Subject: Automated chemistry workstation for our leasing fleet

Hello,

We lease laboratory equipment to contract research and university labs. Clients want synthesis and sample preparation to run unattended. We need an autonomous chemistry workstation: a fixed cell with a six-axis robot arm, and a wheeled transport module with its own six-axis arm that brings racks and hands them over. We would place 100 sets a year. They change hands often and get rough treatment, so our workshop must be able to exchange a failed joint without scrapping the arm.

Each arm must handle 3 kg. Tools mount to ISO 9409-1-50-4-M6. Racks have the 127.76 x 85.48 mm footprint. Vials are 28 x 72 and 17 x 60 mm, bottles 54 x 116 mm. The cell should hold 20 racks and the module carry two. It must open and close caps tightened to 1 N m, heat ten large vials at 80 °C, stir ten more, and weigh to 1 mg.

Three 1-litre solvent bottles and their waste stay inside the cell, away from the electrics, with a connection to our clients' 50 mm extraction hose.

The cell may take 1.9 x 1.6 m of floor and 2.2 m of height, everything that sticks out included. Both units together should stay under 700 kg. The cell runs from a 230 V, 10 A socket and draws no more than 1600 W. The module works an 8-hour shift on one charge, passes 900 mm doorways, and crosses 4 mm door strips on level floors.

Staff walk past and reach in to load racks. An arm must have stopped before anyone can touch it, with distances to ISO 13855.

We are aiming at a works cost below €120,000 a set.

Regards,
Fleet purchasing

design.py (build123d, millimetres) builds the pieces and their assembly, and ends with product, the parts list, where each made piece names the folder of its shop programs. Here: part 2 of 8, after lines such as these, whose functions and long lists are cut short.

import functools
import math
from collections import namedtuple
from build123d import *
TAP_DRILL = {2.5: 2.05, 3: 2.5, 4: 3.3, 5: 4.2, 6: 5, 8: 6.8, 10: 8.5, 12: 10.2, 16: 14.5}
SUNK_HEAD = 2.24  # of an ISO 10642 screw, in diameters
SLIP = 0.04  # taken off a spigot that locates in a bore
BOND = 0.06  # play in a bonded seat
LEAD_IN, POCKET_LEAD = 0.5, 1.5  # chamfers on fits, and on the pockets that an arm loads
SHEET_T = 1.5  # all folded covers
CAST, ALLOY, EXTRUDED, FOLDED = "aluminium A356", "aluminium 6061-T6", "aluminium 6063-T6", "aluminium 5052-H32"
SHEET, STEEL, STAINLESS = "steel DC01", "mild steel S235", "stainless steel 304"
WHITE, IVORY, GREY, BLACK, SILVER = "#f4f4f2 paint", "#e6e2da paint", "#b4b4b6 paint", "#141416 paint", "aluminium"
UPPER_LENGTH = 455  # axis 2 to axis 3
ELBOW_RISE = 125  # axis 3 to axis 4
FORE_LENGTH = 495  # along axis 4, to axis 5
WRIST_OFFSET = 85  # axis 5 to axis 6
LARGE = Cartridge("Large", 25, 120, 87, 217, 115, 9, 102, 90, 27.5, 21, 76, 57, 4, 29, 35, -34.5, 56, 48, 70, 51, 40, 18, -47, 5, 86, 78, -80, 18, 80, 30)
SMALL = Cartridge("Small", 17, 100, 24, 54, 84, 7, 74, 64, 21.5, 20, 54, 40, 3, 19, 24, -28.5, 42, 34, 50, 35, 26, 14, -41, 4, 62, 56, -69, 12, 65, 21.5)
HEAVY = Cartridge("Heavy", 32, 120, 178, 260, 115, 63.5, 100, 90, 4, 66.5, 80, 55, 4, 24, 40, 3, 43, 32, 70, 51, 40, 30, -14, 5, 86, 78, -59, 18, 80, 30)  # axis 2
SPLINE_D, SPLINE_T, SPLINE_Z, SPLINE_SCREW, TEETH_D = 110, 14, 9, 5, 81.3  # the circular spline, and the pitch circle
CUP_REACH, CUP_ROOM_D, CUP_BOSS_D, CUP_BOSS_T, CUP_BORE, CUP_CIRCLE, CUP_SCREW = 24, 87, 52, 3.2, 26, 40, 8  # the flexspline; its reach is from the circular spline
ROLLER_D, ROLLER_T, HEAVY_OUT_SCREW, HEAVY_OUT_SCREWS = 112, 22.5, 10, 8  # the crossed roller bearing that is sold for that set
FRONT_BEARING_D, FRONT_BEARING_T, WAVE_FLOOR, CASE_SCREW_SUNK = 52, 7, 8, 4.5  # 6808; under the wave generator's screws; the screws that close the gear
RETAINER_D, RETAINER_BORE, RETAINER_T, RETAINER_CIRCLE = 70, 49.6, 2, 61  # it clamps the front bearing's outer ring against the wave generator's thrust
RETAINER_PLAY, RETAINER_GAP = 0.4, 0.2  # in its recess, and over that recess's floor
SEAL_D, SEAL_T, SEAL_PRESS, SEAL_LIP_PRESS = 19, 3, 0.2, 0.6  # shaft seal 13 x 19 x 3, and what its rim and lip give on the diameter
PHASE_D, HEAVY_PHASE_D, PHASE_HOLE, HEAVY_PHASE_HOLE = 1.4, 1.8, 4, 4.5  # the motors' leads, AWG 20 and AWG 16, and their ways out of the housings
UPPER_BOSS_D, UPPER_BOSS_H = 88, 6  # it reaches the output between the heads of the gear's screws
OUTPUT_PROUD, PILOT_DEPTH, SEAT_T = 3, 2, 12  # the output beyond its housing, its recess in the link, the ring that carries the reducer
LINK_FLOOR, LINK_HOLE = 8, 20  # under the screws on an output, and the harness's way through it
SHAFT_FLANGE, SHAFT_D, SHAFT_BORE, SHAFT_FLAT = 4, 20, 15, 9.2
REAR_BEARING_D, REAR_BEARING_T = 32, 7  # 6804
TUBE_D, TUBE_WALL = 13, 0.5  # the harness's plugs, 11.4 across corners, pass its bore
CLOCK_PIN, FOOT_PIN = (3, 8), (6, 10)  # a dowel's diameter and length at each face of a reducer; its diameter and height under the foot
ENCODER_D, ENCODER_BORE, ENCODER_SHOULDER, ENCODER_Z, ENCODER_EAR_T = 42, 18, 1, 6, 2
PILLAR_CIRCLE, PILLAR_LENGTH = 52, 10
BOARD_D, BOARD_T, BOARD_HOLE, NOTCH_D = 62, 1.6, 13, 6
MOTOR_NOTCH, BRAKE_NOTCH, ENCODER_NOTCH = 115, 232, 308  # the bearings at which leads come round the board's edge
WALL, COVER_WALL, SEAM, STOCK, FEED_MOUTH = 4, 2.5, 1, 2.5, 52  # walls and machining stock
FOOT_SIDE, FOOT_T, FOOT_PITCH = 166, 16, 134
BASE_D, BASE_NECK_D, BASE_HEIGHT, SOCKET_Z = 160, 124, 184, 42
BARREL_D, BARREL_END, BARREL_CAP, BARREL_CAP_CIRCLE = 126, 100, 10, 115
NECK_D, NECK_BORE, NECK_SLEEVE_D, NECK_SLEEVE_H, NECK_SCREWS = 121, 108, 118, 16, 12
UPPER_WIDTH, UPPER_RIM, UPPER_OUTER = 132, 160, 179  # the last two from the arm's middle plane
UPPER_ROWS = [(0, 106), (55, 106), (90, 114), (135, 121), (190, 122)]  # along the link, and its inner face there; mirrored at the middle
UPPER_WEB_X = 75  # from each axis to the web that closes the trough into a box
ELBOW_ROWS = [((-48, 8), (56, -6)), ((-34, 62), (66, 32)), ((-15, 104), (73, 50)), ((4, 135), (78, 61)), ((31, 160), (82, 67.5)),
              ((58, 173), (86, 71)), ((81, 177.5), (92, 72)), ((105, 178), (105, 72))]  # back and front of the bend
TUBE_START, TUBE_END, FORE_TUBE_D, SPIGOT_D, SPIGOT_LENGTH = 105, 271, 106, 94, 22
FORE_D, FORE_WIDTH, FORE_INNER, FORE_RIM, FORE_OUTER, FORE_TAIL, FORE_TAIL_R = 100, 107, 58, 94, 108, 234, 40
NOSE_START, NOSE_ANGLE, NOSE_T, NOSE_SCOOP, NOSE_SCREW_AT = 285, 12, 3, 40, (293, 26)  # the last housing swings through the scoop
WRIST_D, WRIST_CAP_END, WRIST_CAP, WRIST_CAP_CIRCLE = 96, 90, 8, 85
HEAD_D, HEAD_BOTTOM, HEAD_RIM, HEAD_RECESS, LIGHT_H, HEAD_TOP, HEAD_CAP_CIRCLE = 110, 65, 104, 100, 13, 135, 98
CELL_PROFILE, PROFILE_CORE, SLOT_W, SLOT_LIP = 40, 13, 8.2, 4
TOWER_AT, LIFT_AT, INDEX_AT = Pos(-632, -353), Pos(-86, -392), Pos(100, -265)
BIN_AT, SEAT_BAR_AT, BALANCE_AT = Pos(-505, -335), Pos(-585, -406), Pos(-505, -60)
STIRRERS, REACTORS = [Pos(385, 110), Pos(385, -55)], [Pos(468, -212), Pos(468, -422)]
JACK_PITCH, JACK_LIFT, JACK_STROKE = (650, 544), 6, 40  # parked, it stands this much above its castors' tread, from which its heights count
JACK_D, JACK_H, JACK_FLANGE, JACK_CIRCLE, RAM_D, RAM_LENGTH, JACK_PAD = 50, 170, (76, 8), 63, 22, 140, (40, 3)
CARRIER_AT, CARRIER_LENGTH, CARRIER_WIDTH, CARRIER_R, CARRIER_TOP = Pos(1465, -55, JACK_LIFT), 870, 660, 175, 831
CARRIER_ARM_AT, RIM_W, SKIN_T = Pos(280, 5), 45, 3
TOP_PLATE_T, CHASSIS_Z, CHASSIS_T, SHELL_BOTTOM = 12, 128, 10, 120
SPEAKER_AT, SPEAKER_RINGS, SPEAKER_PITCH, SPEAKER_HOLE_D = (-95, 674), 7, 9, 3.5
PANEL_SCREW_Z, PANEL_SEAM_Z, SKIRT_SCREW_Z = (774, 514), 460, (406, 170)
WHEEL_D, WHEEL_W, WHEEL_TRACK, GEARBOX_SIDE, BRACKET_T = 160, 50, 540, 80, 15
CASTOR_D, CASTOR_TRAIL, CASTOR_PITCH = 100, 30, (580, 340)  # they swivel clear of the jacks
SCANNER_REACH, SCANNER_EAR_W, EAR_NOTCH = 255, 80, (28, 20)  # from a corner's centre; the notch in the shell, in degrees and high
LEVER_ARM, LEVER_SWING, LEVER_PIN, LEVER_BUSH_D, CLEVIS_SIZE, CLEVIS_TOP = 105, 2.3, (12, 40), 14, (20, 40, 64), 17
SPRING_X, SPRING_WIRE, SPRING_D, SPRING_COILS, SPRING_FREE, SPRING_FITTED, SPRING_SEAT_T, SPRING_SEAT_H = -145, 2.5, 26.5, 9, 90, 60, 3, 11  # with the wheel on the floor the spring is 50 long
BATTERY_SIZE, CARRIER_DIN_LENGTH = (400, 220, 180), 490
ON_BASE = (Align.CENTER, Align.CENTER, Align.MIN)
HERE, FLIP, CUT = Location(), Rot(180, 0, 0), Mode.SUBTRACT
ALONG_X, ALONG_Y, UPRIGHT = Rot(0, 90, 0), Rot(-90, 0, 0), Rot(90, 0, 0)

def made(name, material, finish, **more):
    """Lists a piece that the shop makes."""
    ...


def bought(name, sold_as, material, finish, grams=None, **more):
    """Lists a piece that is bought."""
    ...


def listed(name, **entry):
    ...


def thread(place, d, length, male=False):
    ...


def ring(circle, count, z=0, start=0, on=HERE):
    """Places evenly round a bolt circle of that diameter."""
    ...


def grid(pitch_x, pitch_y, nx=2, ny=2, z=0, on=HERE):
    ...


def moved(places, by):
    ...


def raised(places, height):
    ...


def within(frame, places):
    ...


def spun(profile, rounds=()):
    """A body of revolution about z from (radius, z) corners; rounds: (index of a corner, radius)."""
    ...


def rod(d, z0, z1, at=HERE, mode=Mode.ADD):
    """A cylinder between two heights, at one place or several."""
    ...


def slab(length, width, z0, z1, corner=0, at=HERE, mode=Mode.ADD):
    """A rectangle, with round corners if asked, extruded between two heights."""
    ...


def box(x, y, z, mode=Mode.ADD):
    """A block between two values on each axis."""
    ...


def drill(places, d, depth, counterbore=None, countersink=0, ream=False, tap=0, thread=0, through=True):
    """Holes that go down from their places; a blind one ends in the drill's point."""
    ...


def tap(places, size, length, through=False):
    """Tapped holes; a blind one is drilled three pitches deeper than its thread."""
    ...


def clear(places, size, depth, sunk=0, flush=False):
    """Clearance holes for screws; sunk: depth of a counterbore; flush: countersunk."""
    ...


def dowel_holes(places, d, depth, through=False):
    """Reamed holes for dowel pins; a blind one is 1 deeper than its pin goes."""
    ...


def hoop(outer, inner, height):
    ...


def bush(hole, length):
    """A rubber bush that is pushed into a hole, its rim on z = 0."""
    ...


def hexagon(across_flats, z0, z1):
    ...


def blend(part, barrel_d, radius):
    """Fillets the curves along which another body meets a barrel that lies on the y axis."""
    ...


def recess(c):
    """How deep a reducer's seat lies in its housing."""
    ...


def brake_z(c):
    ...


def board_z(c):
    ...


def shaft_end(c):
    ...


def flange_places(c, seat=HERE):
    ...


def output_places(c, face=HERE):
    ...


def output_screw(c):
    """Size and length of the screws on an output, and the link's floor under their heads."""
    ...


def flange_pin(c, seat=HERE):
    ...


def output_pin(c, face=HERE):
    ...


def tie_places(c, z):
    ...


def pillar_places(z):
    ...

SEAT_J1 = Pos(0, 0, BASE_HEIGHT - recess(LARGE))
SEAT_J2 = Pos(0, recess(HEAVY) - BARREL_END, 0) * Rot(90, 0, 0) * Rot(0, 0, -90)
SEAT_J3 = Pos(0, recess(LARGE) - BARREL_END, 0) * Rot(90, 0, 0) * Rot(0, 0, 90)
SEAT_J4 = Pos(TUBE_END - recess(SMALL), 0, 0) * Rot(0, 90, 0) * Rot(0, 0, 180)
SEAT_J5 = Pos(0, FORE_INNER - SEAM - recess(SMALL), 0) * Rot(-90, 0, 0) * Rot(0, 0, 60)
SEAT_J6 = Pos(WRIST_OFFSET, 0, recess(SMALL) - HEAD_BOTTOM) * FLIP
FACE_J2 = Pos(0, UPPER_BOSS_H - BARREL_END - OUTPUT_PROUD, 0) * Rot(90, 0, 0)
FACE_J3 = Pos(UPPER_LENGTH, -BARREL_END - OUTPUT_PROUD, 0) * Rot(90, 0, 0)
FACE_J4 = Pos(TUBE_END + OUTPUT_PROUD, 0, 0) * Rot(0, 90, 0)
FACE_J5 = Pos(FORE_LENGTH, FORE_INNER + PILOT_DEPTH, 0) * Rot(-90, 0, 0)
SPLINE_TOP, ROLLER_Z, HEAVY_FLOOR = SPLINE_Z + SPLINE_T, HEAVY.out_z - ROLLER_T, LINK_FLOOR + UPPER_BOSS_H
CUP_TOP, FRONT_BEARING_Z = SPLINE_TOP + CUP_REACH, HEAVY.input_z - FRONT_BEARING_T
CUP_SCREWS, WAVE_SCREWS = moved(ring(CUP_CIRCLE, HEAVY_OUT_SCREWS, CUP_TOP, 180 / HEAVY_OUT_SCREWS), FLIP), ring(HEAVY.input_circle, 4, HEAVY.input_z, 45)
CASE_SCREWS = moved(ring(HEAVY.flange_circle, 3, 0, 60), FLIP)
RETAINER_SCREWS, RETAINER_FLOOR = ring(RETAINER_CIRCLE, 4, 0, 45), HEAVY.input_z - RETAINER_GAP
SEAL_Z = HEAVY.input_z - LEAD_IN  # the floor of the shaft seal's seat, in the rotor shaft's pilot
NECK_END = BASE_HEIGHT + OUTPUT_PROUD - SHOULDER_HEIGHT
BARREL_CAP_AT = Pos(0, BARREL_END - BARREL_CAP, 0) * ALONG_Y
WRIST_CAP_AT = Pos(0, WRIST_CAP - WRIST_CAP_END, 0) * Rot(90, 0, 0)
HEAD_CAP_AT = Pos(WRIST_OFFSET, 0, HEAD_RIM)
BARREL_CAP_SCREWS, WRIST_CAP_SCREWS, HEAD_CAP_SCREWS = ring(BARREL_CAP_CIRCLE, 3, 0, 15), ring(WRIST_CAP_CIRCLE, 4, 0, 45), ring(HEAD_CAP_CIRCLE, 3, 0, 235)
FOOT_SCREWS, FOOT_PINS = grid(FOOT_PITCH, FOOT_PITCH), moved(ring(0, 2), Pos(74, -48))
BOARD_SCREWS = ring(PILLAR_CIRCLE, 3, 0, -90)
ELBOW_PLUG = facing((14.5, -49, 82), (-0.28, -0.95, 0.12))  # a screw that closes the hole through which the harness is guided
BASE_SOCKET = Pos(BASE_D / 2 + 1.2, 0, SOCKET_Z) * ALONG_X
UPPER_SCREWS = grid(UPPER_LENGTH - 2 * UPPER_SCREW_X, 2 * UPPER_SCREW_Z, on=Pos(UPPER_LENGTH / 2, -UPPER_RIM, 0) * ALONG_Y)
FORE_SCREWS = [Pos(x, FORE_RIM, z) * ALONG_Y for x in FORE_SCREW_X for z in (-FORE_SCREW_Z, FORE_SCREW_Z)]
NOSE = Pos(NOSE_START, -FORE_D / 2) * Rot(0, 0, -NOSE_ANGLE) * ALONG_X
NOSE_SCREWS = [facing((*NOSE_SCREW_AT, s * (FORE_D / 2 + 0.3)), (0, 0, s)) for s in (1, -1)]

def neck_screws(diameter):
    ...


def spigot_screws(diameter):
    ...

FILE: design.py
CABLE_HOLES = {"arm": Pos(-185, -40), "tower": Pos(-632, -205), "lift": Pos(-30, -345), "index": INDEX_AT * Pos(-30, 45), "cameras": Pos(-275, -500), "hose": Pos(-200, -350), "post": Pos(-668, -495), "roof": Pos(-660, 560), "balance": BALANCE_AT * Pos(42, 0),
               **{f"stirrer {k}": at * Pos(-92, 0) for k, at in enumerate(STIRRERS)}, **{f"reactor {k}": at * Pos(50, 40) for k, at in enumerate(REACTORS)}}


STRAIGHT = CARRIER_LENGTH / 2 - CARRIER_R  # half a side panel
TOP_PLATE_Z = CARRIER_TOP - SKIN_T - TOP_PLATE_T
CHASSIS_TOP = CHASSIS_Z + CHASSIS_T
CARRIER_SIDES = [HERE, Rot(0, 0, 180)]
CARRIER_POSTS = grid(2 * STRAIGHT - CELL_PROFILE, CARRIER_WIDTH - 2 * SHEET_T - CELL_PROFILE) + grid(0, 140, 1, 2, on=Pos(380, 0))  # the last two carry the arm
CARRIER_PANEL_AT = Pos(0, SHEET_T - CARRIER_WIDTH / 2) * UPRIGHT
CARRIER_PANEL_SCREWS, SKIRT_SCREWS = ([Pos(s * (STRAIGHT - CELL_PROFILE / 2), z, SHEET_T) for s in (-1, 1) for z in heights] for heights in (PANEL_SCREW_Z, SKIRT_SCREW_Z))
SPEAKER_HOLES = [p for k in range(SPEAKER_RINGS + 1) for p in ring(2 * k * SPEAKER_PITCH, 7 * k or 1, on=Pos(*SPEAKER_AT, SHEET_T))]
SHELL_SCREWS = [Pos(CARRIER_LENGTH / 2 - SHEET_T, y, z) * ALONG_X for z in (CHASSIS_Z + CHASSIS_T / 2, TOP_PLATE_Z + TOP_PLATE_T / 2) for y in (-120, 120)]
CARRIER_FITTING, CARRIER_STOP, CARRIER_AERIAL = (Pos(CARRIER_LENGTH / 2, 0, z) * ALONG_X for z in (540, 640, 740))
CARRIER_NESTS = [Pos(x, y) * Rot(0, 0, 90) for x, y in ((-305, 75), (-290, -80), (-285, -185))]
CARRIER_BUSHES = [Pos(320, -175), Pos(335, -115)]
MARK_AT, MARK_SCREWS = Pos(135, -55), grid(0, 20, 1, 2, on=Pos(16, 0))
CASTORS, CASTOR_SCREWS = grid(*CASTOR_PITCH), grid(80, 60)
WHEEL_BRACKET_Y = WHEEL_TRACK / 2 - WHEEL_W / 2 - 10 - BRACKET_T  # its inner face
DRIVE_AT = Pos(LEVER_ARM, WHEEL_BRACKET_Y, WHEEL_D / 2) * ALONG_Y * Rot(0, 0, -LEVER_SWING) * Pos(-LEVER_ARM, 0)  # the lever hangs on its stop
CLEVISES = grid(2 * LEVER_ARM, 0, 2, 1, CHASSIS_Z, Pos(0, WHEEL_BRACKET_Y + BRACKET_T / 2))  # the first holds the stop pin, the second the pivot
CLEVIS_SCREWS, CLEVIS_PIN = grid(0, 20, 1, 2), Pos(0, -LEVER_PIN[1] / 2, WHEEL_D / 2 - CHASSIS_Z) * UPRIGHT
SPRING_TOP = Pos(SPRING_X, WHEEL_BRACKET_Y + BRACKET_T / 2, CHASSIS_Z) * FLIP
SPRING_FOOT = SPRING_TOP * Pos(0, 0, SPRING_FITTED + 2 * SPRING_SEAT_T) * FLIP
WHEEL_MOUNTS = [HERE, Pos(0, -2 * WHEEL_BRACKET_Y - BRACKET_T)]  # the levers lie alike; only the second drive is turned round
GEARBOX_SCREWS, HUB_SCREWS = grid(66, 66), ring(36, 4, 0, 45)
CORNER_AT = Pos(STRAIGHT, CARRIER_WIDTH / 2 - CARRIER_R) * Rot(0, 0, -45)  # the centre of a round corner; y points outward
SCANNER_AT, SCANNER_SCREWS = CORNER_AT * Pos(0, SCANNER_REACH), grid(50, 0, 2, 1)  # outside both skins, so that it looks along them
JACKS, JACK_SCREWS = grid(*JACK_PITCH, z=CHASSIS_Z), ring(JACK_CIRCLE, 4)
BATTERY_AT, BATTERY_SCREWS = Pos(-250, 0) * Rot(0, 0, 90), grid(BATTERY_SIZE[0] - 60, BATTERY_SIZE[1] + 24)  # at the far end from the arm
CARRIER_DIN_AT = Pos(150, 0)
CHASSIS_WAYS = [Pos(60, -30), Pos(60, 30), Pos(385, 228), Pos(-385, -228)]


# ======== Pieces

# ---- Joint cartridges, in three sizes

# The peaks are the drive board's 30 A on axis 2, and the gearing's on the others. The brakes hold 300, 180 and 50 N m, less than the gearing bears (459, 217 and 54).
# By friction alone, the screws of axis 2 hold 600 N m at the circular spline, 410 at the cup and 900 at the upper arm.
REDUCER = {c: f"strain wave reducer, {series}hollow unit {c.size}, {c.ratio} to 1, {c.rated} N m, with crossed roller bearing and motor flange" for c, series in ((LARGE, "high-torque "), (SMALL, ""))}
REDUCER[HEAVY] = f"strain wave reducer, high-torque cup component set {HEAVY.size}, {HEAVY.ratio} to 1, {HEAVY.rated} N m, with one-piece wave generator, bore {HEAVY.bore}"
OUTPUT_BEARING = f"crossed roller bearing {CUP_BORE} x {ROLLER_D} x {ROLLER_T} for a cup set {HEAVY.size}, sealed, both rings drilled, 15 kN"
FRONT_BEARING = f"thin section ball bearing 6808-2RS, {HEAVY.shaft_d} x {FRONT_BEARING_D} x {FRONT_BEARING_T}, clearance C4"  # both rings are pressed, and the aluminium shaft grows when warm
MOTOR = {c: f"frameless torque motor {c.stator_d} x {c.stack}, bore {c.rotor_bore}, {torque} N m, 48 V" for c, torque in ((HEAVY, 2.08), (LARGE, 1.25), (SMALL, 0.42))}
BRAKE = {c: f"spring-applied brake {torque} N m, 48 V, bore {SHAFT_D}, {c.housing_d} x {c.brake_t}" for c, torque in ((HEAVY, 2.5), (LARGE, 1.5), (SMALL, 0.5))}
ENCODER = f"dual absolute inductive encoder {ENCODER_D}, bores {ENCODER_BORE} and {TUBE_D}, 17 and 19 bit, 3.3 V SPI, inner ring on a ball bearing"


def reducer_case(c):
    with BuildPart() as case:
        rod(c.body_d - SLIP, -c.depth, recess(c))
        chamfer(case.edges().filter_by(GeomType.CIRCLE), 0.8)
        rod(c.flange_d, 0, c.flange_t)
        rod(c.stator_d, -c.depth - 2, -c.depth)  # pilot for the motor housing
        rod(c.out_d + 0.9, 2, c.out_z, mode=CUT)  # the output turns in here, on its rollers
        rod(c.shaft_d + 0.9, -c.depth - 2, 2, mode=CUT)
        clear(raised(flange_places(c), c.flange_t), c.screw, c.flange_t)
        tap(tie_places(c, -c.depth), c.screw, 12)
        dowel_holes([flange_pin(c) * FLIP], CLOCK_PIN[0], CLOCK_PIN[1] / 2)
    return case.part


def reducer_output(c):
    with BuildPart() as output:
        rod(c.out_d - SLIP, 2.3, c.out_z)
        chamfer(output.edges().filter_by(GeomType.CIRCLE), LEAD_IN)
        rod(c.shaft_d + 0.9, 2.3, c.out_z - 8, mode=CUT)
        rod(TUBE_D + BOND, 0, c.out_z, mode=CUT)
        tap(raised(output_places(c), c.out_z), c.screw, 10)
        dowel_holes(raised([output_pin(c)], c.out_z), CLOCK_PIN[0], CLOCK_PIN[1] / 2)
    return output.part


def reducer_input(c):
    with BuildPart() as shaft:
        rod(c.shaft_d, c.input_z, c.out_z - 8.4)
        rod(c.input_d, c.input_z, -c.depth - 2.4)
        rod(c.bore, c.input_z, c.out_z, mode=CUT)
        tap(moved(ring(c.input_circle, 3, c.input_z), FLIP), 3, -c.depth - 2.4 - c.input_z, through=True)
    return shaft.part


def stator(c):
    with BuildPart() as stack:
        rod(c.stator_d - BOND, c.stack_z - c.stack, c.stack_z)
        rod(c.gap_d, c.stack_z - c.stack, c.stack_z, mode=CUT)
        slab(2.4, 1.2, c.stack_z - c.stack, c.stack_z, at=ring(c.gap_d, 18), mode=CUT)  # slot mouths
    return stack.part


def windings(c):
    with BuildPart() as coils:
        for z in (c.stack_z, c.stack_z - c.stack - c.winding):
            rod(c.stator_d - 5, z, z + c.winding)
            rod(c.gap_d + 2.6, z, z + c.winding, mode=CUT)
    return coils.part


def rotor(c):
    with BuildPart() as magnets:
        rod(c.gap_d - 1.2, c.stack_z - c.stack - 2, c.stack_z + 2)
        rod(c.rotor_bore, c.stack_z - c.stack - 2, c.stack_z + 2, mode=CUT)
    return magnets.part


def brake_body(c):
    with BuildPart() as body:
        rod(c.housing_d, brake_z(c), c.rear_z)
        rod(36.6, c.rear_z - 6.3, c.rear_z - 1.7, mode=CUT)  # room for the friction disc
        rod(28, brake_z(c), c.rear_z, mode=CUT)
        rod(4.5, brake_z(c), c.rear_z, Pos(0, -c.lead_r), CUT)  # way for the motor's leads
        clear(tie_places(c, brake_z(c)), c.screw, c.brake_t)
        tap(pillar_places(brake_z(c)), 3, 7)
    return body.part


def brake_disc(c):
    with BuildPart() as disc:
        rod(36, c.rear_z - 6, c.rear_z - 2)
        rod(26, c.rear_z - 10, c.rear_z - 1)
        with BuildSketch(Plane.XY.offset(c.rear_z)):
            Circle(SHAFT_D / 2 + 0.01)
            Rectangle(2 * SHAFT_FLAT + 0.06, 2 * SHAFT_D, mode=Mode.INTERSECT)
        extrude(amount=-10, mode=CUT)
    return disc.part


def rotor_shaft_profile(c):
    """From the pilot in the reducer, over the rotor's seat and the bearing's, to the encoder's seat and its shoulder."""
    top, flange, seat, end = c.input_z + 3, c.input_z - SHAFT_FLANGE, c.stack_z + 2, shaft_end(c)
    pilot, rotor_r, inner, bearing_z = (c.bore - SLIP) / 2, (c.rotor_bore - BOND) / 2, max(c.bore - 5, SHAFT_BORE) / 2, c.rear_z + REAR_BEARING_T
    behind, shoulder, ring_r = seat - c.stack - 4, brake_z(c) + ENCODER_SHOULDER, (ENCODER_BORE - BOND) / 2
    hollow, mouth = [(SHAFT_BORE / 2, behind + 4), (inner, behind + 9)] if inner > SHAFT_BORE / 2 else [], inner
    nose = [(c.input_d / 2, c.input_z), (c.input_d / 2, flange), (c.rotor_bore / 2 + 1, flange), (c.rotor_bore / 2 + 1, seat)]
    if c is HEAVY:  # the front bearing's seat, k5, and a collar in place of the flange
        journal = c.shaft_d / 2 + 0.005
        nose = [(journal - LEAD_IN, c.input_z), (journal, c.input_z - LEAD_IN), (journal, FRONT_BEARING_Z), (c.input_d / 2, FRONT_BEARING_Z), (c.input_d / 2, seat)]
        hollow, mouth = [(SHAFT_BORE / 2, SEAL_Z), (SEAL_D / 2, SEAL_Z), (SEAL_D / 2, top - LEAD_IN)], SEAL_D / 2 + LEAD_IN  # the shaft seal's seat, H8
    return [(mouth, top), (pilot - LEAD_IN, top), (pilot, top - LEAD_IN), (pilot, c.input_z), *nose,
            (rotor_r, seat), (rotor_r, behind + LEAD_IN), (rotor_r - LEAD_IN, behind), (11.5, behind), (11.5, bearing_z),
            (SHAFT_D / 2 + 0.005, bearing_z), (SHAFT_D / 2 + 0.005, c.rear_z), ((SHAFT_D - SLIP) / 2, c.rear_z - 0.5), ((SHAFT_D - SLIP) / 2, shoulder + 0.3),
            ((SHAFT_D - SLIP) / 2 - 0.3, shoulder), (ring_r, shoulder), (ring_r, end + LEAD_IN), (ring_r - LEAD_IN, end), (SHAFT_BORE / 2, end), *hollow]


def rotor_shaft(c):
    with BuildPart() as shaft:
        add(spun(rotor_shaft_profile(c)))
        slab(4, SHAFT_D, shaft_end(c), c.rear_z - 0.5, at=ring(2 * SHAFT_FLAT + 4, 2), mode=CUT)  # flats that drive the brake disc
        if c is HEAVY:
            tap(WAVE_SCREWS, 3, 8)
        else:
            clear(moved(ring(c.input_circle, 3, c.input_z - SHAFT_FLANGE), FLIP), 3, SHAFT_FLANGE)
    return shaft.part


def motor_housing_profile(c):
    top, outer, bore, shoulder, floor = -c.depth, c.housing_d / 2, c.stator_d / 2 + 0.01, c.stack_z - c.stack, c.rear_z + REAR_BEARING_T
    seat = REAR_BEARING_D / 2 - 0.01  # N7
    return [(bore + LEAD_IN, top), (outer, top), (outer, c.rear_z), (seat + LEAD_IN, c.rear_z), (seat, c.rear_z + LEAD_IN),
            (seat, floor), (bore - 1.2, floor), (bore - 1.2, shoulder), (bore, shoulder), (bore, top - LEAD_IN)]


def motor_housing(c):
    with BuildPart() as housing:
        add(spun(motor_housing_profile(c)))
        clear(tie_places(c, c.rear_z), c.screw, -c.depth - c.rear_z)
        drill([Pos(0, -c.lead_r, c.rear_z) * FLIP], HEAVY_PHASE_HOLE if c is HEAVY else PHASE_HOLE, REAR_BEARING_T)
    return housing.part


def cable_tube(c):
    with BuildPart() as tube:
        rod(TUBE_D, board_z(c) + 2.5, c.out_z)
        rod(TUBE_D - 2 * TUBE_WALL, board_z(c), c.out_z, mode=CUT)
    return tube.part


@bought("Circular spline", REDUCER[HEAVY], "ductile iron", "grey steel", 420)
def make_circular_spline():
    with BuildPart() as spline:
        rod(SPLINE_D - SLIP, SPLINE_Z, SPLINE_TOP)
        chamfer(spline.edges().filter_by(GeomType.CIRCLE), LEAD_IN)
        rod(TEETH_D + 0.2, SPLINE_Z, SPLINE_TOP, mode=CUT)
        clear(raised(flange_places(HEAVY), SPLINE_TOP), SPLINE_SCREW, SPLINE_T)
        clear(raised(CASE_SCREWS, -SPLINE_Z), HEAVY.screw, SPLINE_T)
    return spline.part


@bought("Flexspline", REDUCER[HEAVY], "alloy steel", "bright steel", 120)
def make_flexspline():
    r, boss, floor = TEETH_D / 2 - 0.3, CUP_BOSS_D / 2, CUP_TOP - CUP_BOSS_T
    with BuildPart() as cup:
        add(spun([(CUP_BORE / 2, CUP_TOP), (boss, CUP_TOP), (boss, CUP_TOP - 1.5), (r - 0.5, CUP_TOP - 1.5), (r - 0.5, SPLINE_TOP + 1), (r, SPLINE_TOP), (r, SPLINE_Z),
                  (r - 1.2, SPLINE_Z), (r - 1.2, CUP_TOP - 2.2), (boss, CUP_TOP - 2.2), (boss, floor), (CUP_BORE / 2, floor)], [(3, 2.7), (8, 2)]))
        clear(raised(CUP_SCREWS, CUP_BOSS_T), CUP_SCREW, CUP_BOSS_T)
    return cup.part


@bought("Heavy wave generator", REDUCER[HEAVY], "alloy steel", "bright steel", 400)
def make_heavy_wave_generator():
    c, r, top = HEAVY, TEETH_D / 2 - 1.7, HEAVY.input_z + WAVE_FLOOR
    with BuildPart() as plug:
        add(spun([(c.bore / 2, c.input_z), (c.input_d / 2, c.input_z), (c.input_d / 2, SPLINE_Z), (r, SPLINE_Z), (r, SPLINE_TOP - 2), (20, SPLINE_TOP - 2), (20, top), (c.bore / 2, top)]))
        rod(c.input_d + 10, SPLINE_Z - 3, SPLINE_Z)
        rod(c.bore, c.input_z, top, mode=CUT)
        clear(raised(WAVE_SCREWS, WAVE_FLOOR), 3, WAVE_FLOOR)
    return plug.part


@bought("Output bearing outer ring", OUTPUT_BEARING, "bearing steel", "ground steel", 620)
def make_output_bearing_outer_ring():
    with BuildPart() as outer:
        rod(ROLLER_D - SLIP, ROLLER_Z, HEAVY.flange_t)
        chamfer(outer.edges().filter_by(GeomType.CIRCLE), LEAD_IN)
        rod(HEAVY.out_d + 0.4, ROLLER_Z, HEAVY.out_z, mode=CUT)
        rod(CUP_ROOM_D, ROLLER_Z, CUP_TOP, mode=CUT)
        clear(raised(flange_places(HEAVY), HEAVY.flange_t), SPLINE_SCREW, HEAVY.flange_t - ROLLER_Z)
        tap(raised(CASE_SCREWS, -ROLLER_Z), HEAVY.screw, 12)
    return outer.part


@bought("Output bearing inner ring", OUTPUT_BEARING, "bearing steel", "ground steel", 540)
def make_output_bearing_inner_ring():
    with BuildPart() as inner:
        rod(HEAVY.out_d - SLIP, CUP_TOP, HEAVY.out_z)
        rod(CUP_BORE, CUP_TOP, HEAVY.out_z, mode=CUT)
        chamfer(inner.edges().filter_by(GeomType.CIRCLE), LEAD_IN)
        tap(raised(output_places(HEAVY), HEAVY.out_z), HEAVY_OUT_SCREW, HEAVY.out_z - CUP_TOP, through=True)
        tap(CUP_SCREWS, CUP_SCREW, 11)
        dowel_holes(raised([output_pin(HEAVY)], HEAVY.out_z), CLOCK_PIN[0], CLOCK_PIN[1] / 2)
    return inner.part


def gear_case_profile():
    """It centres the circular spline at one end and the output bearing at the other."""
    outer, room, low, high = HEAVY.flange_d / 2, CUP_ROOM_D / 2, SPLINE_TOP - PILOT_DEPTH, ROLLER_Z + PILOT_DEPTH
    return [(SPLINE_D / 2 + 0.3, low), (outer, low), (outer, high), (ROLLER_D / 2 + 0.3, high), (ROLLER_D / 2, high - 0.3), (ROLLER_D / 2, ROLLER_Z), (room, ROLLER_Z),
            (room, SPLINE_TOP), (SPLINE_D / 2, SPLINE_TOP), (SPLINE_D / 2, low + 0.3)]


@made("Gear case", ALLOY, SILVER)
def make_gear_case():
    with BuildPart() as case:
        add(spun(gear_case_profile()))
        clear(raised(flange_places(HEAVY), ROLLER_Z), SPLINE_SCREW, ROLLER_Z - SPLINE_TOP)
        clear(raised(CASE_SCREWS, -SPLINE_TOP), HEAVY.screw, ROLLER_Z - SPLINE_TOP)
    return case.part


def motor_flange_profile():
    """From the front bearing's seat, over the pilots for the motor housing and the shoulder, to the recesses for the circular spline and the retainer."""
    c, seat = HEAVY, FRONT_BEARING_D / 2 - 0.01  # N7
    pilot, spigot, low, top = c.stator_d / 2 - 0.01, (c.body_d - SLIP) / 2, -c.depth - PILOT_DEPTH, SPLINE_Z + PILOT_DEPTH
    return [(seat - 1.2, low), (pilot - LEAD_IN, low), (pilot, low + LEAD_IN), (pilot, -c.depth), (spigot - LEAD_IN, -c.depth), (spigot, LEAD_IN - c.depth), (spigot, 0), (c.flange_d / 2, 0),
            (c.flange_d / 2, top), (SPLINE_D / 2 + 0.3, top), (SPLINE_D / 2, top - 0.3), (SPLINE_D / 2, SPLINE_Z), (CUP_ROOM_D / 2, SPLINE_Z), (CUP_ROOM_D / 2, c.input_z + 2),
            (RETAINER_D / 2 + LEAD_IN, c.input_z + 2), (RETAINER_D / 2, c.input_z + 2 - LEAD_IN), (RETAINER_D / 2, RETAINER_FLOOR),
            (seat + LEAD_IN, RETAINER_FLOOR), (seat, RETAINER_FLOOR - LEAD_IN), (seat, FRONT_BEARING_Z), (seat - 1.2, FRONT_BEARING_Z)]


@made("Motor flange", "aluminium 7075-T6", SILVER)
def make_motor_flange():
    with BuildPart() as flange:
        add(spun(motor_flange_profile()))
        clear(raised(flange_places(HEAVY), SPLINE_Z), SPLINE_SCREW, SPLINE_Z)
        clear(CASE_SCREWS, HEAVY.screw, SPLINE_Z, sunk=CASE_SCREW_SUNK)
        tap(tie_places(HEAVY, -HEAVY.depth), HEAVY.screw, HEAVY.depth + HEAVY.input_z + 2, through=True)
        tap(raised(RETAINER_SCREWS, RETAINER_FLOOR), 3, RETAINER_FLOOR + HEAVY.depth + PILOT_DEPTH, through=True)
        dowel_holes([flange_pin(HEAVY) * FLIP], CLOCK_PIN[0], CLOCK_PIN[1] / 2)
    return flange.part


@made("Bearing retainer", STAINLESS, "stainless steel")
def make_bearing_retainer():
    with BuildPart() as retainer:
        rod(RETAINER_D - RETAINER_PLAY, 0, RETAINER_T)
        rod(RETAINER_BORE, 0, RETAINER_T, mode=CUT)
        clear(raised(RETAINER_SCREWS, RETAINER_T), 3, RETAINER_T)
    return retainer.part

@bought("Shaft seal", f"radial shaft seal {TUBE_D} x {SEAL_D} x {SEAL_T}, one lip without spring, for grease, 10 m/s", "rubber NBR", "black rubber", 1.1)
def make_shaft_seal():  # it turns with the rotor shaft, and its lip on the cable tube keeps the grease in the gear
    rim, lip = (SEAL_D + SEAL_PRESS) / 2, (TUBE_D - SEAL_LIP_PRESS) / 2
    return spun([(lip + 0.8, 0), (rim - 0.3, 0), (rim, 0.3), (rim, SEAL_T), (rim - 1, SEAL_T), (rim - 1, 1), (lip + 1.2, 1), (lip + 0.6, SEAL_T - 0.2), (lip, SEAL_T - 0.7)])


def centring_bush_profile():
    """It centres the cup on the output bearing, and carries the cable tube."""
    bore, r, low, top = (TUBE_D + BOND) / 2, (CUP_BORE - SLIP) / 2, CUP_TOP - CUP_BOSS_T, HEAVY.out_z - 0.5
    return [(bore, low), (r - LEAD_IN, low), (r, low + LEAD_IN), (r, top), (bore + LEAD_IN, top), (bore, top - LEAD_IN)]


@made("Centring bush", "stainless steel 303", "stainless steel")
def make_centring_bush():
    return spun(centring_bush_profile())


@bought("Front bearing outer ring", FRONT_BEARING, "bearing steel", "ground steel", 18)
def make_front_bearing_outer_ring():
    return hoop(FRONT_BEARING_D, 46.2, FRONT_BEARING_T)


@bought("Front bearing inner ring", FRONT_BEARING, "bearing steel", "ground steel", 15)
def make_front_bearing_inner_ring():
    return hoop(45.8, HEAVY.shaft_d, FRONT_BEARING_T)


@bought("Heavy stator", MOTOR[HEAVY], "laminated silicon steel", "steel", 267)
def make_heavy_stator():
    return stator(HEAVY)


@bought("Heavy windings", MOTOR[HEAVY], "copper, potted", "copper", 115)
def make_heavy_windings():
    return windings(HEAVY)


@bought("Heavy rotor", MOTOR[HEAVY], "steel ring with neodymium magnets", "nickel", 173)
def make_heavy_rotor():
    return rotor(HEAVY)


@bought("Heavy brake", BRAKE[HEAVY], STEEL, "zinc steel", 430)
def make_heavy_brake():
    return brake_body(HEAVY)


@bought("Heavy brake disc", BRAKE[HEAVY], "steel hub with linings", "black plastic", 22)
def make_heavy_brake_disc():
    return brake_disc(HEAVY)


@made("Heavy rotor shaft", "aluminium 7075-T6", SILVER)
def make_heavy_rotor_shaft():
    return rotor_shaft(HEAVY)


@made("Heavy motor housing", ALLOY, SILVER)
def make_heavy_motor_housing():
    return motor_housing(HEAVY)


@made("Heavy cable tube", STAINLESS, "chrome")
def make_heavy_cable_tube():
    return cable_tube(HEAVY)


@bought("Large reducer case", REDUCER[LARGE], "alloy steel", "grey steel", 1428)
def make_large_reducer_case():
    return reducer_case(LARGE)


@bought("Large reducer output", REDUCER[LARGE], "bearing steel", "bright steel", 420)
def make_large_reducer_output():
    return reducer_output(LARGE)


@bought("Large wave generator", REDUCER[LARGE], "alloy steel", "bright steel", 200)
def make_large_wave_generator():
    return reducer_input(LARGE)


@bought("Large stator", MOTOR[LARGE], "laminated silicon steel", "steel", 160)
def make_large_stator():
    return stator(LARGE)


@bought("Large windings", MOTOR[LARGE], "copper, potted", "copper", 90)
def make_large_windings():
    return windings(LARGE)


@bought("Large rotor", MOTOR[LARGE], "steel ring with neodymium magnets", "nickel", 112)
def make_large_rotor():
    return rotor(LARGE)


@bought("Large brake", BRAKE[LARGE], STEEL, "zinc steel", 430)
def make_large_brake():
    return brake_body(LARGE)


@bought("Large brake disc", BRAKE[LARGE], "steel hub with linings", "black plastic", 22)
def make_large_brake_disc():
    return brake_disc(LARGE)


@made("Large rotor shaft", "aluminium 7075-T6", SILVER)
def make_large_rotor_shaft():
    return rotor_shaft(LARGE)


@made("Large motor housing", ALLOY, SILVER)
def make_large_motor_housing():
    return motor_housing(LARGE)


@made("Large cable tube", STAINLESS, "stainless steel")
def make_large_cable_tube():
    return cable_tube(LARGE)


@bought("Small reducer case", REDUCER[SMALL], "alloy steel", "grey steel", 620)
def make_small_reducer_case():
    return reducer_case(SMALL)


@bought("Small reducer output", REDUCER[SMALL], "bearing steel", "bright steel", 200)
def make_small_reducer_output():
    return reducer_output(SMALL)


@bought("Small wave generator", REDUCER[SMALL], "alloy steel", "bright steel", 110)
def make_small_wave_generator():
    return reducer_input(SMALL)


@bought("Small stator", MOTOR[SMALL], "laminated silicon steel", "steel", 68)
def make_small_stator():
    return stator(SMALL)


@bought("Small windings", MOTOR[SMALL], "copper, potted", "copper", 34)
def make_small_windings():
    return windings(SMALL)


@bought("Small rotor", MOTOR[SMALL], "steel ring with neodymium magnets", "nickel", 48)
def make_small_rotor():
    return rotor(SMALL)


@bought("Small brake", BRAKE[SMALL], STEEL, "zinc steel", 140)
def make_small_brake():
    return brake_body(SMALL)


@bought("Small brake disc", BRAKE[SMALL], "steel hub with linings", "black plastic", 22)
def make_small_brake_disc():
    return brake_disc(SMALL)


@made("Small rotor shaft", "aluminium 7075-T6", SILVER)
def make_small_rotor_shaft():
    return rotor_shaft(SMALL)


@made("Small motor housing", ALLOY, SILVER)
def make_small_motor_housing():
    return motor_housing(SMALL)


@made("Small cable tube", STAINLESS, "stainless steel")
def make_small_cable_tube():
    return cable_tube(SMALL)


@listed("Rear bearing outer ring", bought="BEARING 6804")
def make_rear_bearing_outer_ring():
    return hoop(REAR_BEARING_D, 24.2, REAR_BEARING_T)


@listed("Rear bearing inner ring", bought="BEARING 6804")
def make_rear_bearing_inner_ring():
    return hoop(23.8, SHAFT_D, REAR_BEARING_T)


# The encoder's three parts stand on the brake's back. Its inner ring runs in the stator, and so carries the cable tube's free end.
@bought("Motor encoder ring", ENCODER, "aluminium and FR4", "black plastic", 8)
def make_motor_encoder_ring():
    bore, top = ENCODER_BORE / 2, ENCODER_Z - 1
    return spun([(bore, -ENCODER_SHOULDER), (12, -ENCODER_SHOULDER), (12, top - 3), (18, top - 3), (18, top), (bore, top)])


@bought("Encoder stator", ENCODER, "aluminium and FR4", "green plastic", 16)
def make_encoder_stator():
    with BuildPart() as stator:
        rod(ENCODER_D, ENCODER_Z, ENCODER_Z + 4)
        slab(12, 7, ENCODER_Z, ENCODER_Z + ENCODER_EAR_T, 3, moved(BOARD_SCREWS, Pos(-2.5, 0)))
        rod(TUBE_D + 4.1, 0, ENCODER_Z + 4, mode=CUT)
        rod(3.2, 0, ENCODER_Z + 4, BOARD_SCREWS, CUT)
    return stator.part


@bought("Output encoder ring", ENCODER, "aluminium and FR4", "black plastic", 6)
def make_output_encoder_ring():
    bore, hub, disc = (TUBE_D + BOND) / 2, TUBE_D / 2 + 2, ENCODER_Z + 5
    return spun([(bore, ENCODER_Z - 0.5), (hub, ENCODER_Z - 0.5), (hub, disc), (15, disc), (15, disc + 3), (bore, disc + 3)])


def pillar(length, depth):
    with BuildPart() as part:
        hexagon(5.5, 0, length)
        rod(3, -6, 0)
        drill([Pos(0, 0, length)], 3, depth, tap=3, thread=depth)
    return part.part


@bought("Encoder pillar", f"hexagon standoff M3 x {ENCODER_Z}, male and female", "brass", "brass", 1.3, threads=[thread(HERE, 3, 6, male=True)])
def make_encoder_pillar():
    return pillar(ENCODER_Z, 5)


@bought("Board pillar", f"hexagon standoff M3 x {PILLAR_LENGTH}, male and female", "brass", "brass", 2, threads=[thread(HERE, 3, 6, male=True)])
def make_board_pillar():
    return pillar(PILLAR_LENGTH, 6)


def board_edge(bearing, inset=0):
    return Rot(0, 0, bearing) * Pos(BOARD_D / 2 - inset, 0)


@made("Drive board", "FR4", "green plastic")
def make_drive_board():
    with BuildPart() as board:
        rod(BOARD_D, 0, BOARD_T)
        rod(BOARD_HOLE, 0, BOARD_T, mode=CUT)
        rod(3.2, 0, BOARD_T, BOARD_SCREWS, CUT)
        rod(NOTCH_D, 0, BOARD_T, [board_edge(bearing) for bearing in (MOTOR_NOTCH, BRAKE_NOTCH, ENCODER_NOTCH)], CUT)
    return board.part


# ---- Arm links: each casting is its skin, less its cored room, less what is machined

def reducer_seat(c, seat, mouth=None):
    """Recess, bore, tapped holes and pin hole for a cartridge"""
    rod(mouth or c.flange_d + 1, 0, recess(c) + 1, seat, CUT)
    rod(c.body_d, -SEAT_T - 4, 0, seat, CUT)
    with Locations(seat):
        add(spun([(0, 0), (c.body_d / 2 + LEAD_IN, 0), (c.body_d / 2, -LEAD_IN), (0, -LEAD_IN)]), mode=CUT)
    if c is HEAVY:
        tap(flange_places(c, seat), SPLINE_SCREW, SEAT_T + 3, through=True)
    else:
        tap(flange_places(c, seat), c.screw, 2 * c.screw)
    dowel_holes([flange_pin(c, seat)], CLOCK_PIN[0], CLOCK_PIN[1] / 2)


def clock_on_output(c, face=HERE):
    dowel_holes([output_pin(c, face) * FLIP], CLOCK_PIN[0], CLOCK_PIN[1] / 2)


def output_seat(c, face):
    """Pilot recess, screw holes, pin hole and cable hole where a link lies on an output"""
    size, _, floor = output_screw(c)
    rod(c.out_d, -PILOT_DEPTH - 1, 0, face, CUT)
    clear(moved(output_places(c, face), FLIP), size, floor)
    clock_on_output(c, face)
    drill([face * FLIP], LINK_HOLE, floor)


@bought("Link bush", f"push-in cable bush {LINK_HOLE} x {LINK_FLOOR}", "rubber", "black rubber", 1.5)
def make_link_bush():
    return bush(LINK_HOLE, LINK_FLOOR)


def barrel_room(c, inner_d, length, rim_d, mouth=None):
    """The cored room of a joint's barrel, about its seat: mouth, the ring for the reducer, the motor's room and the rim for the cap."""
    mouth, bore = (mouth or c.flange_d + 1) / 2 - STOCK, c.body_d / 2 - STOCK
    return spun([(0, recess(c)), (mouth, recess(c)), (mouth, STOCK), (bore, STOCK), (bore, -SEAT_T), (inner_d / 2, -SEAT_T - 3), (inner_d / 2, 14 - length),
                 (rim_d / 2, 9 - length), (rim_d / 2, -length), (0, -length)], [(5, 3), (6, 3)])


@functools.cache
def base_skin():
    with BuildPart() as skin:
        with BuildSketch():
            RectangleRounded(FOOT_SIDE, FOOT_SIDE, 16)
        extrude(amount=FOOT_T, taper=1.5)
        add(spun([(0, 1), (BASE_D / 2, 1), (BASE_D / 2 - 3, BASE_HEIGHT - 24), (BASE_NECK_D / 2 + 0.3, BASE_HEIGHT - 12), (BASE_NECK_D / 2, BASE_HEIGHT), (0, BASE_HEIGHT)], [(2, 18), (3, 5)]))
        with BuildSketch(Plane.XY.offset(1)):  # pad for the socket
            with Locations((BASE_D / 2 - 6.2, 0)):
                RectangleRounded(16, 36, 4)
        extrude(amount=SOCKET_Z + 18, taper=1.2)
    return skin.part


@functools.cache
def base_room():
    seat, inner = SEAT_J1.position.Z, BASE_D / 2 - WALL
    bore = LARGE.body_d / 2 - STOCK
    return spun([(0, 0), (inner, 0), (inner - 3, seat - SEAT_T), (bore, seat - SEAT_T), (bore, seat - 4), (FEED_MOUTH / 2, seat + STOCK), (FEED_MOUTH / 2, BASE_HEIGHT), (0, BASE_HEIGHT)], [(2, 12)])


@made("Arm base", CAST, WHITE)
def make_arm_base():
    with BuildPart() as base:
        add(base_skin())
        add(base_room(), mode=CUT)
        reducer_seat(LARGE, SEAT_J1)
        clear(raised(FOOT_SCREWS, FOOT_T), 8, FOOT_T)
        dowel_holes(moved(FOOT_PINS, FLIP), *FOOT_PIN)
        tap([BASE_SOCKET], 16, 8, through=True)
    return base.part


def shoulder_flange_profile():
    outer, pilot = NECK_BORE / 2 - SLIP, LARGE.out_d / 2
    return [(LINK_HOLE / 2, 0), (pilot, 0), (pilot, LEAD_IN - PILOT_DEPTH), (pilot + LEAD_IN, -PILOT_DEPTH), (NECK_D / 2, -PILOT_DEPTH), (NECK_D / 2, 0), (outer, 0),
            (outer, NECK_SLEEVE_H - 1), (outer - 1, NECK_SLEEVE_H), (outer - 14, NECK_SLEEVE_H), (outer - 14, LINK_FLOOR), (LINK_HOLE / 2, LINK_FLOOR)]


# At the peaks of axes 1 and 2 together, each of the neck's screws is asked 630 N, and holds 1000 by friction.
@made("Shoulder flange", ALLOY, SILVER)
def make_shoulder_flange():
    with BuildPart() as flange:
        add(spun(shoulder_flange_profile()))
        clear(raised(output_places(LARGE), LINK_FLOOR), LARGE.screw, LINK_FLOOR)
        clock_on_output(LARGE)
        tap(neck_screws(NECK_BORE), 5, 9)
    return flange.part


@functools.cache
def shoulder_skin():
    with BuildPart() as skin:
        rod(BARREL_D, -BARREL_END, BARREL_END - BARREL_CAP, ALONG_Y)
        rod(NECK_D, NECK_END, 0, Rot(0, 0, 90))
        blend(skin, BARREL_D, 12)
    return skin.part


@functools.cache
def shoulder_room():
    with BuildPart() as room:
        add(spun([(0, NECK_END), (NECK_BORE / 2 - STOCK, NECK_END), (NECK_BORE / 2 - STOCK, NECK_END + 17), (NECK_D / 2 - WALL - 0.5, NECK_END + 22), (NECK_D / 2 - WALL - 0.5, 0), (0, 0)]))
        rod(BARREL_D - 2, -SEAT_T - 5, recess(HEAVY), SEAT_J2, CUT)  # the barrel's wall runs on over the neck, and carries the seat all round
        with Locations(SEAT_J2):
            add(barrel_room(HEAVY, BARREL_D - 2 * WALL, 2 * BARREL_END - BARREL_CAP - recess(HEAVY), BARREL_CAP_CIRCLE - 9))
    return room.part


@made("Shoulder", CAST, WHITE)
def make_shoulder():
    with BuildPart() as shoulder:
        add(shoulder_skin())
        add(shoulder_room(), mode=CUT)
        reducer_seat(HEAVY, SEAT_J2)
        rod(NECK_BORE, NECK_END, NECK_END + 23, mode=CUT)
        with Locations((0, 0, NECK_END)):
            add(hoop(NECK_D + 6, NECK_SLEEVE_D, NECK_SLEEVE_H), mode=CUT)
        clear(within(Pos(0, 0, NECK_END), neck_screws(NECK_SLEEVE_D)), 5, 6, flush=True)
        tap(within(BARREL_CAP_AT, BARREL_CAP_SCREWS), 3, 6)
    return shoulder.part


@bought("Neck sleeve", "flat sealing band 108 x 17 x 1.6, stretched on", "silicone", "#f4f4f2 rubber", 10)
def make_neck_sleeve():
    return hoop(NECK_D, NECK_SLEEVE_D, NECK_SLEEVE_H - 0.2)


def round_cap(diameter, height, screws, edge):
    """A cap on z = 0 with a rounded edge, and a sunk screw at each place."""
    r = diameter / 2
    with BuildPart() as cap:
        add(spun([(r - COVER_WALL, 0), (r, 0), (r, height), (0, height), (0, height - COVER_WALL), (r - COVER_WALL, height - COVER_WALL)], [(2, edge), (5, edge - COVER_WALL)]))
        rod(9.5, 0, height - 2, screws)
        clear(raised(screws, height), 3, height, sunk=height - 4)
    return cap.part


@made("Barrel cap", "PA12", WHITE)
def make_barrel_cap():
    return round_cap(BARREL_D, BARREL_CAP, BARREL_CAP_SCREWS, 4)


@made("Wrist cap", "PA12", WHITE)
def make_wrist_cap():
    with BuildPart() as cap:
        add(round_cap(WRIST_D, WRIST_CAP, WRIST_CAP_SCREWS, 4))
        rod(7, WRIST_CAP - 0.5, WRIST_CAP, mode=CUT)  # the dimple in its middle
    return cap.part


@functools.cache
def upper_body(wall):
    """The upper arm's trough and its two drums; with a wall, the room inside."""
    rows = UPPER_ROWS + [(UPPER_LENGTH - x, y) for x, y in reversed(UPPER_ROWS)]
    half, rim, r = UPPER_WIDTH / 2 - 1 - wall, -UPPER_RIM, UPPER_WIDTH / 2 - wall
    top = -BARREL_END - SEAM - (PILOT_DEPTH + LINK_FLOOR if wall else 0)
    with BuildPart() as body:
        for x, y in rows:
            y = max(y + wall, -top + 1) if wall else y
            with BuildSketch(Plane.YZ.offset(x)) as section:
                lean = (UPPER_RIM - y) * 0.06
                Polygon((rim, -half), (-y, lean - half), (-y, half - lean), (rim, half), align=None)
                fillet(section.vertices().group_by(Axis.X)[-1], 30 - wall)
        loft()
        with Locations(ALONG_Y, Pos(UPPER_LENGTH, 0, 0) * ALONG_Y):
            add(spun([(0, rim), (r, rim), (BARREL_D / 2 - wall, top), (0, top)], [(2, 5)] if wall else []))
    return body.part


@functools.cache
def upper_arm_room():
    with BuildPart() as room:
        add(upper_body(WALL))
        with Locations(*UPPER_SCREWS):  # bosses for the cover's screws
            Cone(6.5, 8.5, 50, align=ON_BASE, mode=CUT)
    return room.part


def upper_web():
    """It lies just under the rim. With it the link is a closed box between its drums, and twists 0.03 degrees under 33 N m"""
    with BuildPart() as web:
        box((UPPER_WEB_X, UPPER_LENGTH - UPPER_WEB_X), (1 - UPPER_RIM, 1 + WALL - UPPER_RIM), (2.5 - UPPER_WIDTH / 2, UPPER_WIDTH / 2 - 2.5))
    return web.part


@made("Upper arm", CAST, WHITE)
def make_upper_arm():
    with BuildPart() as arm:
        add(upper_body(0))
        add(upper_arm_room(), mode=CUT)
        add(upper_web())
        rod(UPPER_BOSS_D, -PILOT_DEPTH, UPPER_BOSS_H, FACE_J2)
        output_seat(HEAVY, FACE_J2)
        output_seat(LARGE, FACE_J3)
        clear(raised(UPPER_SCREWS, 45), 4, 45, sunk=37)
    return arm.part


@functools.cache
def upper_dish(wall):
    """The upper arm cover's outside; with a wall, the room under it, between its bosses."""
    with BuildPart() as dish:
        with BuildSketch(Plane.XZ.offset(UPPER_RIM)):
            with Locations((UPPER_LENGTH / 2, 0)):
                SlotCenterToCenter(UPPER_LENGTH, UPPER_WIDTH - 2 * wall)
        extrude(amount=UPPER_OUTER - UPPER_RIM - wall, taper=2)
        fillet(dish.edges().group_by(Axis.Y)[0], 15 - wall)
        if wall:
            with Locations(*moved(UPPER_SCREWS, FLIP)):
                Cone(5, 6, UPPER_OUTER - UPPER_RIM, align=ON_BASE, mode=CUT)
    return dish.part


@made("Upper arm cover", CAST, WHITE)
def make_upper_arm_cover():
    with BuildPart() as cover:
        add(upper_dish(0))
        add(upper_dish(WALL), mode=CUT)
        tap(UPPER_SCREWS, 4, 9)
    return cover.part


def elbow_bend(wall):
    """The neck that turns from axis 3 up and forward into axis 4, lofted through circles."""
    with BuildPart() as bend:
        for back, front in ELBOW_ROWS:
            a, b = Vector(back[0], 0, back[1]), Vector(front[0], 0, front[1])
            with BuildSketch(Plane((a + b) / 2, x_dir=a - b, z_dir=(a - b).cross(Vector(0, -1, 0)))):
                Circle((a - b).length / 2 - wall)
        loft()
    return bend.part


@functools.cache
def elbow_skin():
    r = BARREL_D / 2
    with BuildPart() as skin:
        with Locations(ALONG_Y * Rot(0, 0, 90)):
            add(spun([(0, -BARREL_END), (r, -BARREL_END), (r + 2, 0), (r, BARREL_END - BARREL_CAP), (0, BARREL_END - BARREL_CAP)], [(2, 300)]))
        add(elbow_bend(0))
        blend(skin, BARREL_D, 15)
    return skin.part


@functools.cache
def elbow_room():
    axis_4 = Pos(0, 0, ELBOW_RISE) * ALONG_X
    with BuildPart() as room:
        add(elbow_bend(WALL))
        slab(80, 120, TUBE_START - SPIGOT_LENGTH - 2, TUBE_START + 10, at=axis_4 * Pos(20, 0), mode=CUT)
        slab(80, 120, TUBE_START - SPIGOT_LENGTH - 2, TUBE_START + 10, at=axis_4 * Pos(-20, 0), mode=CUT)
        rod(SPIGOT_D - 2 * STOCK, TUBE_START - SPIGOT_LENGTH - 4, TUBE_START, axis_4)
        with Locations(SEAT_J3):
            add(barrel_room(LARGE, BARREL_D - 2 * WALL, 2 * BARREL_END - BARREL_CAP - recess(LARGE), BARREL_CAP_CIRCLE - 9, FEED_MOUTH + 2 * STOCK))
    return room.part


@made("Elbow", CAST, WHITE)
def make_elbow():
    with BuildPart() as elbow:
        add(elbow_skin())
        add(elbow_room(), mode=CUT)
        reducer_seat(LARGE, SEAT_J3)
        rod(SPIGOT_D, TUBE_START - SPIGOT_LENGTH - 4, TUBE_START, Pos(0, 0, ELBOW_RISE) * ALONG_X, CUT)
        clear(within(Pos(0, 0, ELBOW_RISE), spigot_screws(FORE_TUBE_D)), 5, 7, flush=True)
        drill([ELBOW_PLUG], TAP_DRILL[3], WALL + 1, countersink=SUNK_HEAD * 3, tap=3, thread=WALL + 1)
        tap(within(BARREL_CAP_AT, BARREL_CAP_SCREWS), 3, 6)
    return elbow.part


@functools.cache
def forearm_tube_room():
    start, inner, bore = TUBE_START - SPIGOT_LENGTH, FORE_TUBE_D / 2 - WALL, SMALL.body_d / 2 - STOCK
    seat = SEAT_J4.position.X
    with BuildPart() as room:
        with Locations(ALONG_X):
            add(spun([(0, start), (SPIGOT_D / 2 - 8, start), (SPIGOT_D / 2 - 8, TUBE_START + 2), (inner, TUBE_START + 12), (inner, seat - SEAT_T - 3), (bore, seat - SEAT_T),
                      (bore, seat + STOCK), (SPIGOT_D / 2 - STOCK, seat + STOCK), (SPIGOT_D / 2 - STOCK, TUBE_END), (0, TUBE_END)], [(3, 5), (4, 3)]))
    return room.part


@made("Forearm tube", CAST, WHITE)
def make_forearm_tube():
    start, r = TUBE_START - SPIGOT_LENGTH, (SPIGOT_D - SLIP) / 2
    with BuildPart() as tube:
        with Locations(ALONG_X):
            add(spun([(0, start), (r - LEAD_IN, start), (r, start + LEAD_IN), (r, TUBE_START), (FORE_TUBE_D / 2, TUBE_START), (FORE_TUBE_D / 2, TUBE_END), (0, TUBE_END)]))
        add(forearm_tube_room(), mode=CUT)
        reducer_seat(SMALL, SEAT_J4, SPIGOT_D)
        tap(spigot_screws(SPIGOT_D), 5, 8.5, through=True)
    return tube.part


def forearm_stub(wall, start, past=0):
    """The round end on axis 4, which runs sideways into the plate and is cut off at a slant."""
    r, reach = FORE_D / 2 - wall, FORE_INNER + (2 * WALL if wall else 0)
    with BuildPart() as stub:
        with BuildSketch(Plane.YZ.offset(start)):
            with BuildLine():
                ThreePointArc((0, r), (-r, 0), (0, -r))
                Polyline((0, -r), (reach, -r - 0.02 * reach), (reach, r + 0.02 * reach), (0, r))
            make_face()
        extrude(amount=100)
        split(bisect_by=Plane(NOSE).offset(past), keep=Keep.BOTTOM)
    return stub.part


def forearm_outline(wall):
    """The side plate on its rim: round about axis 5, blunter at its tail."""
    r = FORE_WIDTH / 2 - wall
    with BuildSketch(Plane.XZ.offset(-FORE_RIM), mode=Mode.PRIVATE) as outline:
        with Locations((FORE_TAIL + wall, 0)):
            Rectangle(FORE_LENGTH - FORE_TAIL - wall, 2 * r, align=(Align.MIN, Align.CENTER))
        fillet(outline.vertices().group_by(Axis.X)[0], FORE_TAIL_R - wall)
        with Locations((FORE_LENGTH, 0)):
            Circle(r)
    return outline.sketch


def forearm_plate(wall):
    with BuildPart() as plate:
        extrude(forearm_outline(wall), FORE_RIM - FORE_INNER - wall, taper=2)
        if wall:
            fillet(plate.edges().group_by(Axis.Y)[0], 3)
    return plate.part


@functools.cache
def forearm_skin():
    with BuildPart() as skin:
        add(forearm_stub(0, TUBE_END + SEAM))
        add(forearm_plate(0))
    return skin.part


@functools.cache
def forearm_room():
    with BuildPart() as room:
        add(forearm_stub(WALL + 0.5, FACE_J4.position.X + LINK_FLOOR))
        add(forearm_plate(WALL))
        rod(SMALL.out_d + 14, -PILOT_DEPTH, LINK_FLOOR, FACE_J5, CUT)
        rod(10, FORE_INNER - FORE_RIM, 0, FORE_SCREWS, CUT)
    return room.part


@made("Forearm", CAST, WHITE)
def make_forearm():
    with BuildPart() as forearm:
        add(forearm_skin())
        add(forearm_room(), mode=CUT)
        output_seat(SMALL, FACE_J4)
        output_seat(SMALL, FACE_J5)
        tap(FORE_SCREWS, 3, 7)
        clear(NOSE_SCREWS, 3, 6, flush=True)
    return forearm.part


@made("Forearm cover", "PA12", WHITE)
def make_forearm_cover():
    height = FORE_OUTER - FORE_RIM
    with BuildPart() as cover:
        for wall, mode in ((0, Mode.ADD), (COVER_WALL, CUT)):
            with BuildPart(mode=mode) as dish:
                extrude(forearm_outline(wall), wall - height)
                fillet(dish.edges().group_by(Axis.Y)[-1], 11 - wall)
        rod(10, 0, height - 2.4, FORE_SCREWS)
        clear(raised(FORE_SCREWS, height), 3, height, sunk=height - 4)
    return cover.part


@made("Nose cover", "PA12", WHITE)
def make_nose_cover():
    side, x, y = FORE_INNER - 0.5, *NOSE_SCREW_AT
    face = lambda y: NOSE_START + (y + FORE_D / 2) * math.tan(math.radians(NOSE_ANGLE)) + NOSE_T / math.cos(math.radians(NOSE_ANGLE))
    with BuildPart() as cover:
        add(forearm_stub(0, TUBE_END + SEAM, FORE_D))
        split(bisect_by=Plane(NOSE))
        split(bisect_by=Plane.XZ.offset(-side))
        with BuildSketch() as scoop:
            Polygon((face(-FORE_D), -FORE_D), (FORE_LENGTH, -FORE_D), (FORE_LENGTH, side - 1), (face(side - 1), side - 1), align=None)
            fillet(scoop.vertices().sort_by_distance((face(side), side, 0))[0], NOSE_SCOOP)
        extrude(amount=FORE_D, both=True, mode=CUT)
        split(bisect_by=Plane.YZ.offset(face(side) + 0.75 * NOSE_SCOOP), keep=Keep.BOTTOM)
        slab(face(y) - x + 4, 12, -WALL - 9, -WALL - 0.9, at=[Pos((face(y) - x) / 2 - 4, 0) * p for p in NOSE_SCREWS])  # lugs for the inserts
        rod(4, -WALL - 9, -WALL, NOSE_SCREWS, CUT)
    return cover.part


@listed("Cover insert", bought="INSERT M3x4")
def make_cover_insert():
    with BuildPart() as insert:
        rod(4, -4, 0)
        rod(3, -4, 0, mode=CUT)
    return insert.part


@functools.cache
def wrist_skin():
    r, front, back = WRIST_D / 2, FORE_INNER - SEAM, WRIST_CAP - WRIST_CAP_END
    with BuildPart() as skin:
        with Locations(ALONG_Y * Rot(0, 0, 180)):
            add(spun([(0, back), (r, back), (r + 1.7, 0), (r + 0.5, front), (0, front)], [(2, 300)]))
        rod(HEAD_D, -HEAD_BOTTOM, HEAD_RIM, Pos(WRIST_OFFSET, 0))
        blend(skin, WRIST_D, 12)
    return skin.part


@functools.cache
def wrist_room():
    with BuildPart() as room:
        with Locations(SEAT_J5):
            add(barrel_room(SMALL, WRIST_D - 2 * WALL, SEAT_J5.position.Y + WRIST_CAP_END - WRIST_CAP, WRIST_CAP_CIRCLE - 9))
        with Locations(SEAT_J6):
            add(barrel_room(SMALL, HEAD_D - 2 * WALL, HEAD_RIM - SEAT_J6.position.Z, HEAD_CAP_CIRCLE - 9, HEAD_RECESS))
    return room.part


@made("Wrist", CAST, WHITE)
def make_wrist():
    with BuildPart() as wrist:
        add(wrist_skin())
        add(wrist_room(), mode=CUT)
        reducer_seat(SMALL, SEAT_J5)
        reducer_seat(SMALL, SEAT_J6, HEAD_RECESS)
        tap(within(WRIST_CAP_AT, WRIST_CAP_SCREWS), 3, 6)
        tap(within(HEAD_CAP_AT, HEAD_CAP_SCREWS), 3, 6)
    return wrist.part


@made("Light ring", "resin", "#35f0b0 plastic")
def make_light_ring():
    with BuildPart() as guide:
        add(hoop(HEAD_D, HEAD_CAP_CIRCLE - 18, LIGHT_H))
        slab(16, 22.6, 0, LIGHT_H, at=moved(HEAD_CAP_SCREWS, Pos(2.7, 0)), mode=CUT)  # the cap's three feet stand here
    return guide.part


@bought("LED ring", "LED ring board 12 V 1 W, green, 80 x 64", "FR4", "white plastic", 6)
def make_led_ring():
    return hoop(HEAD_CAP_CIRCLE - 18 - BOND, 64, 4)
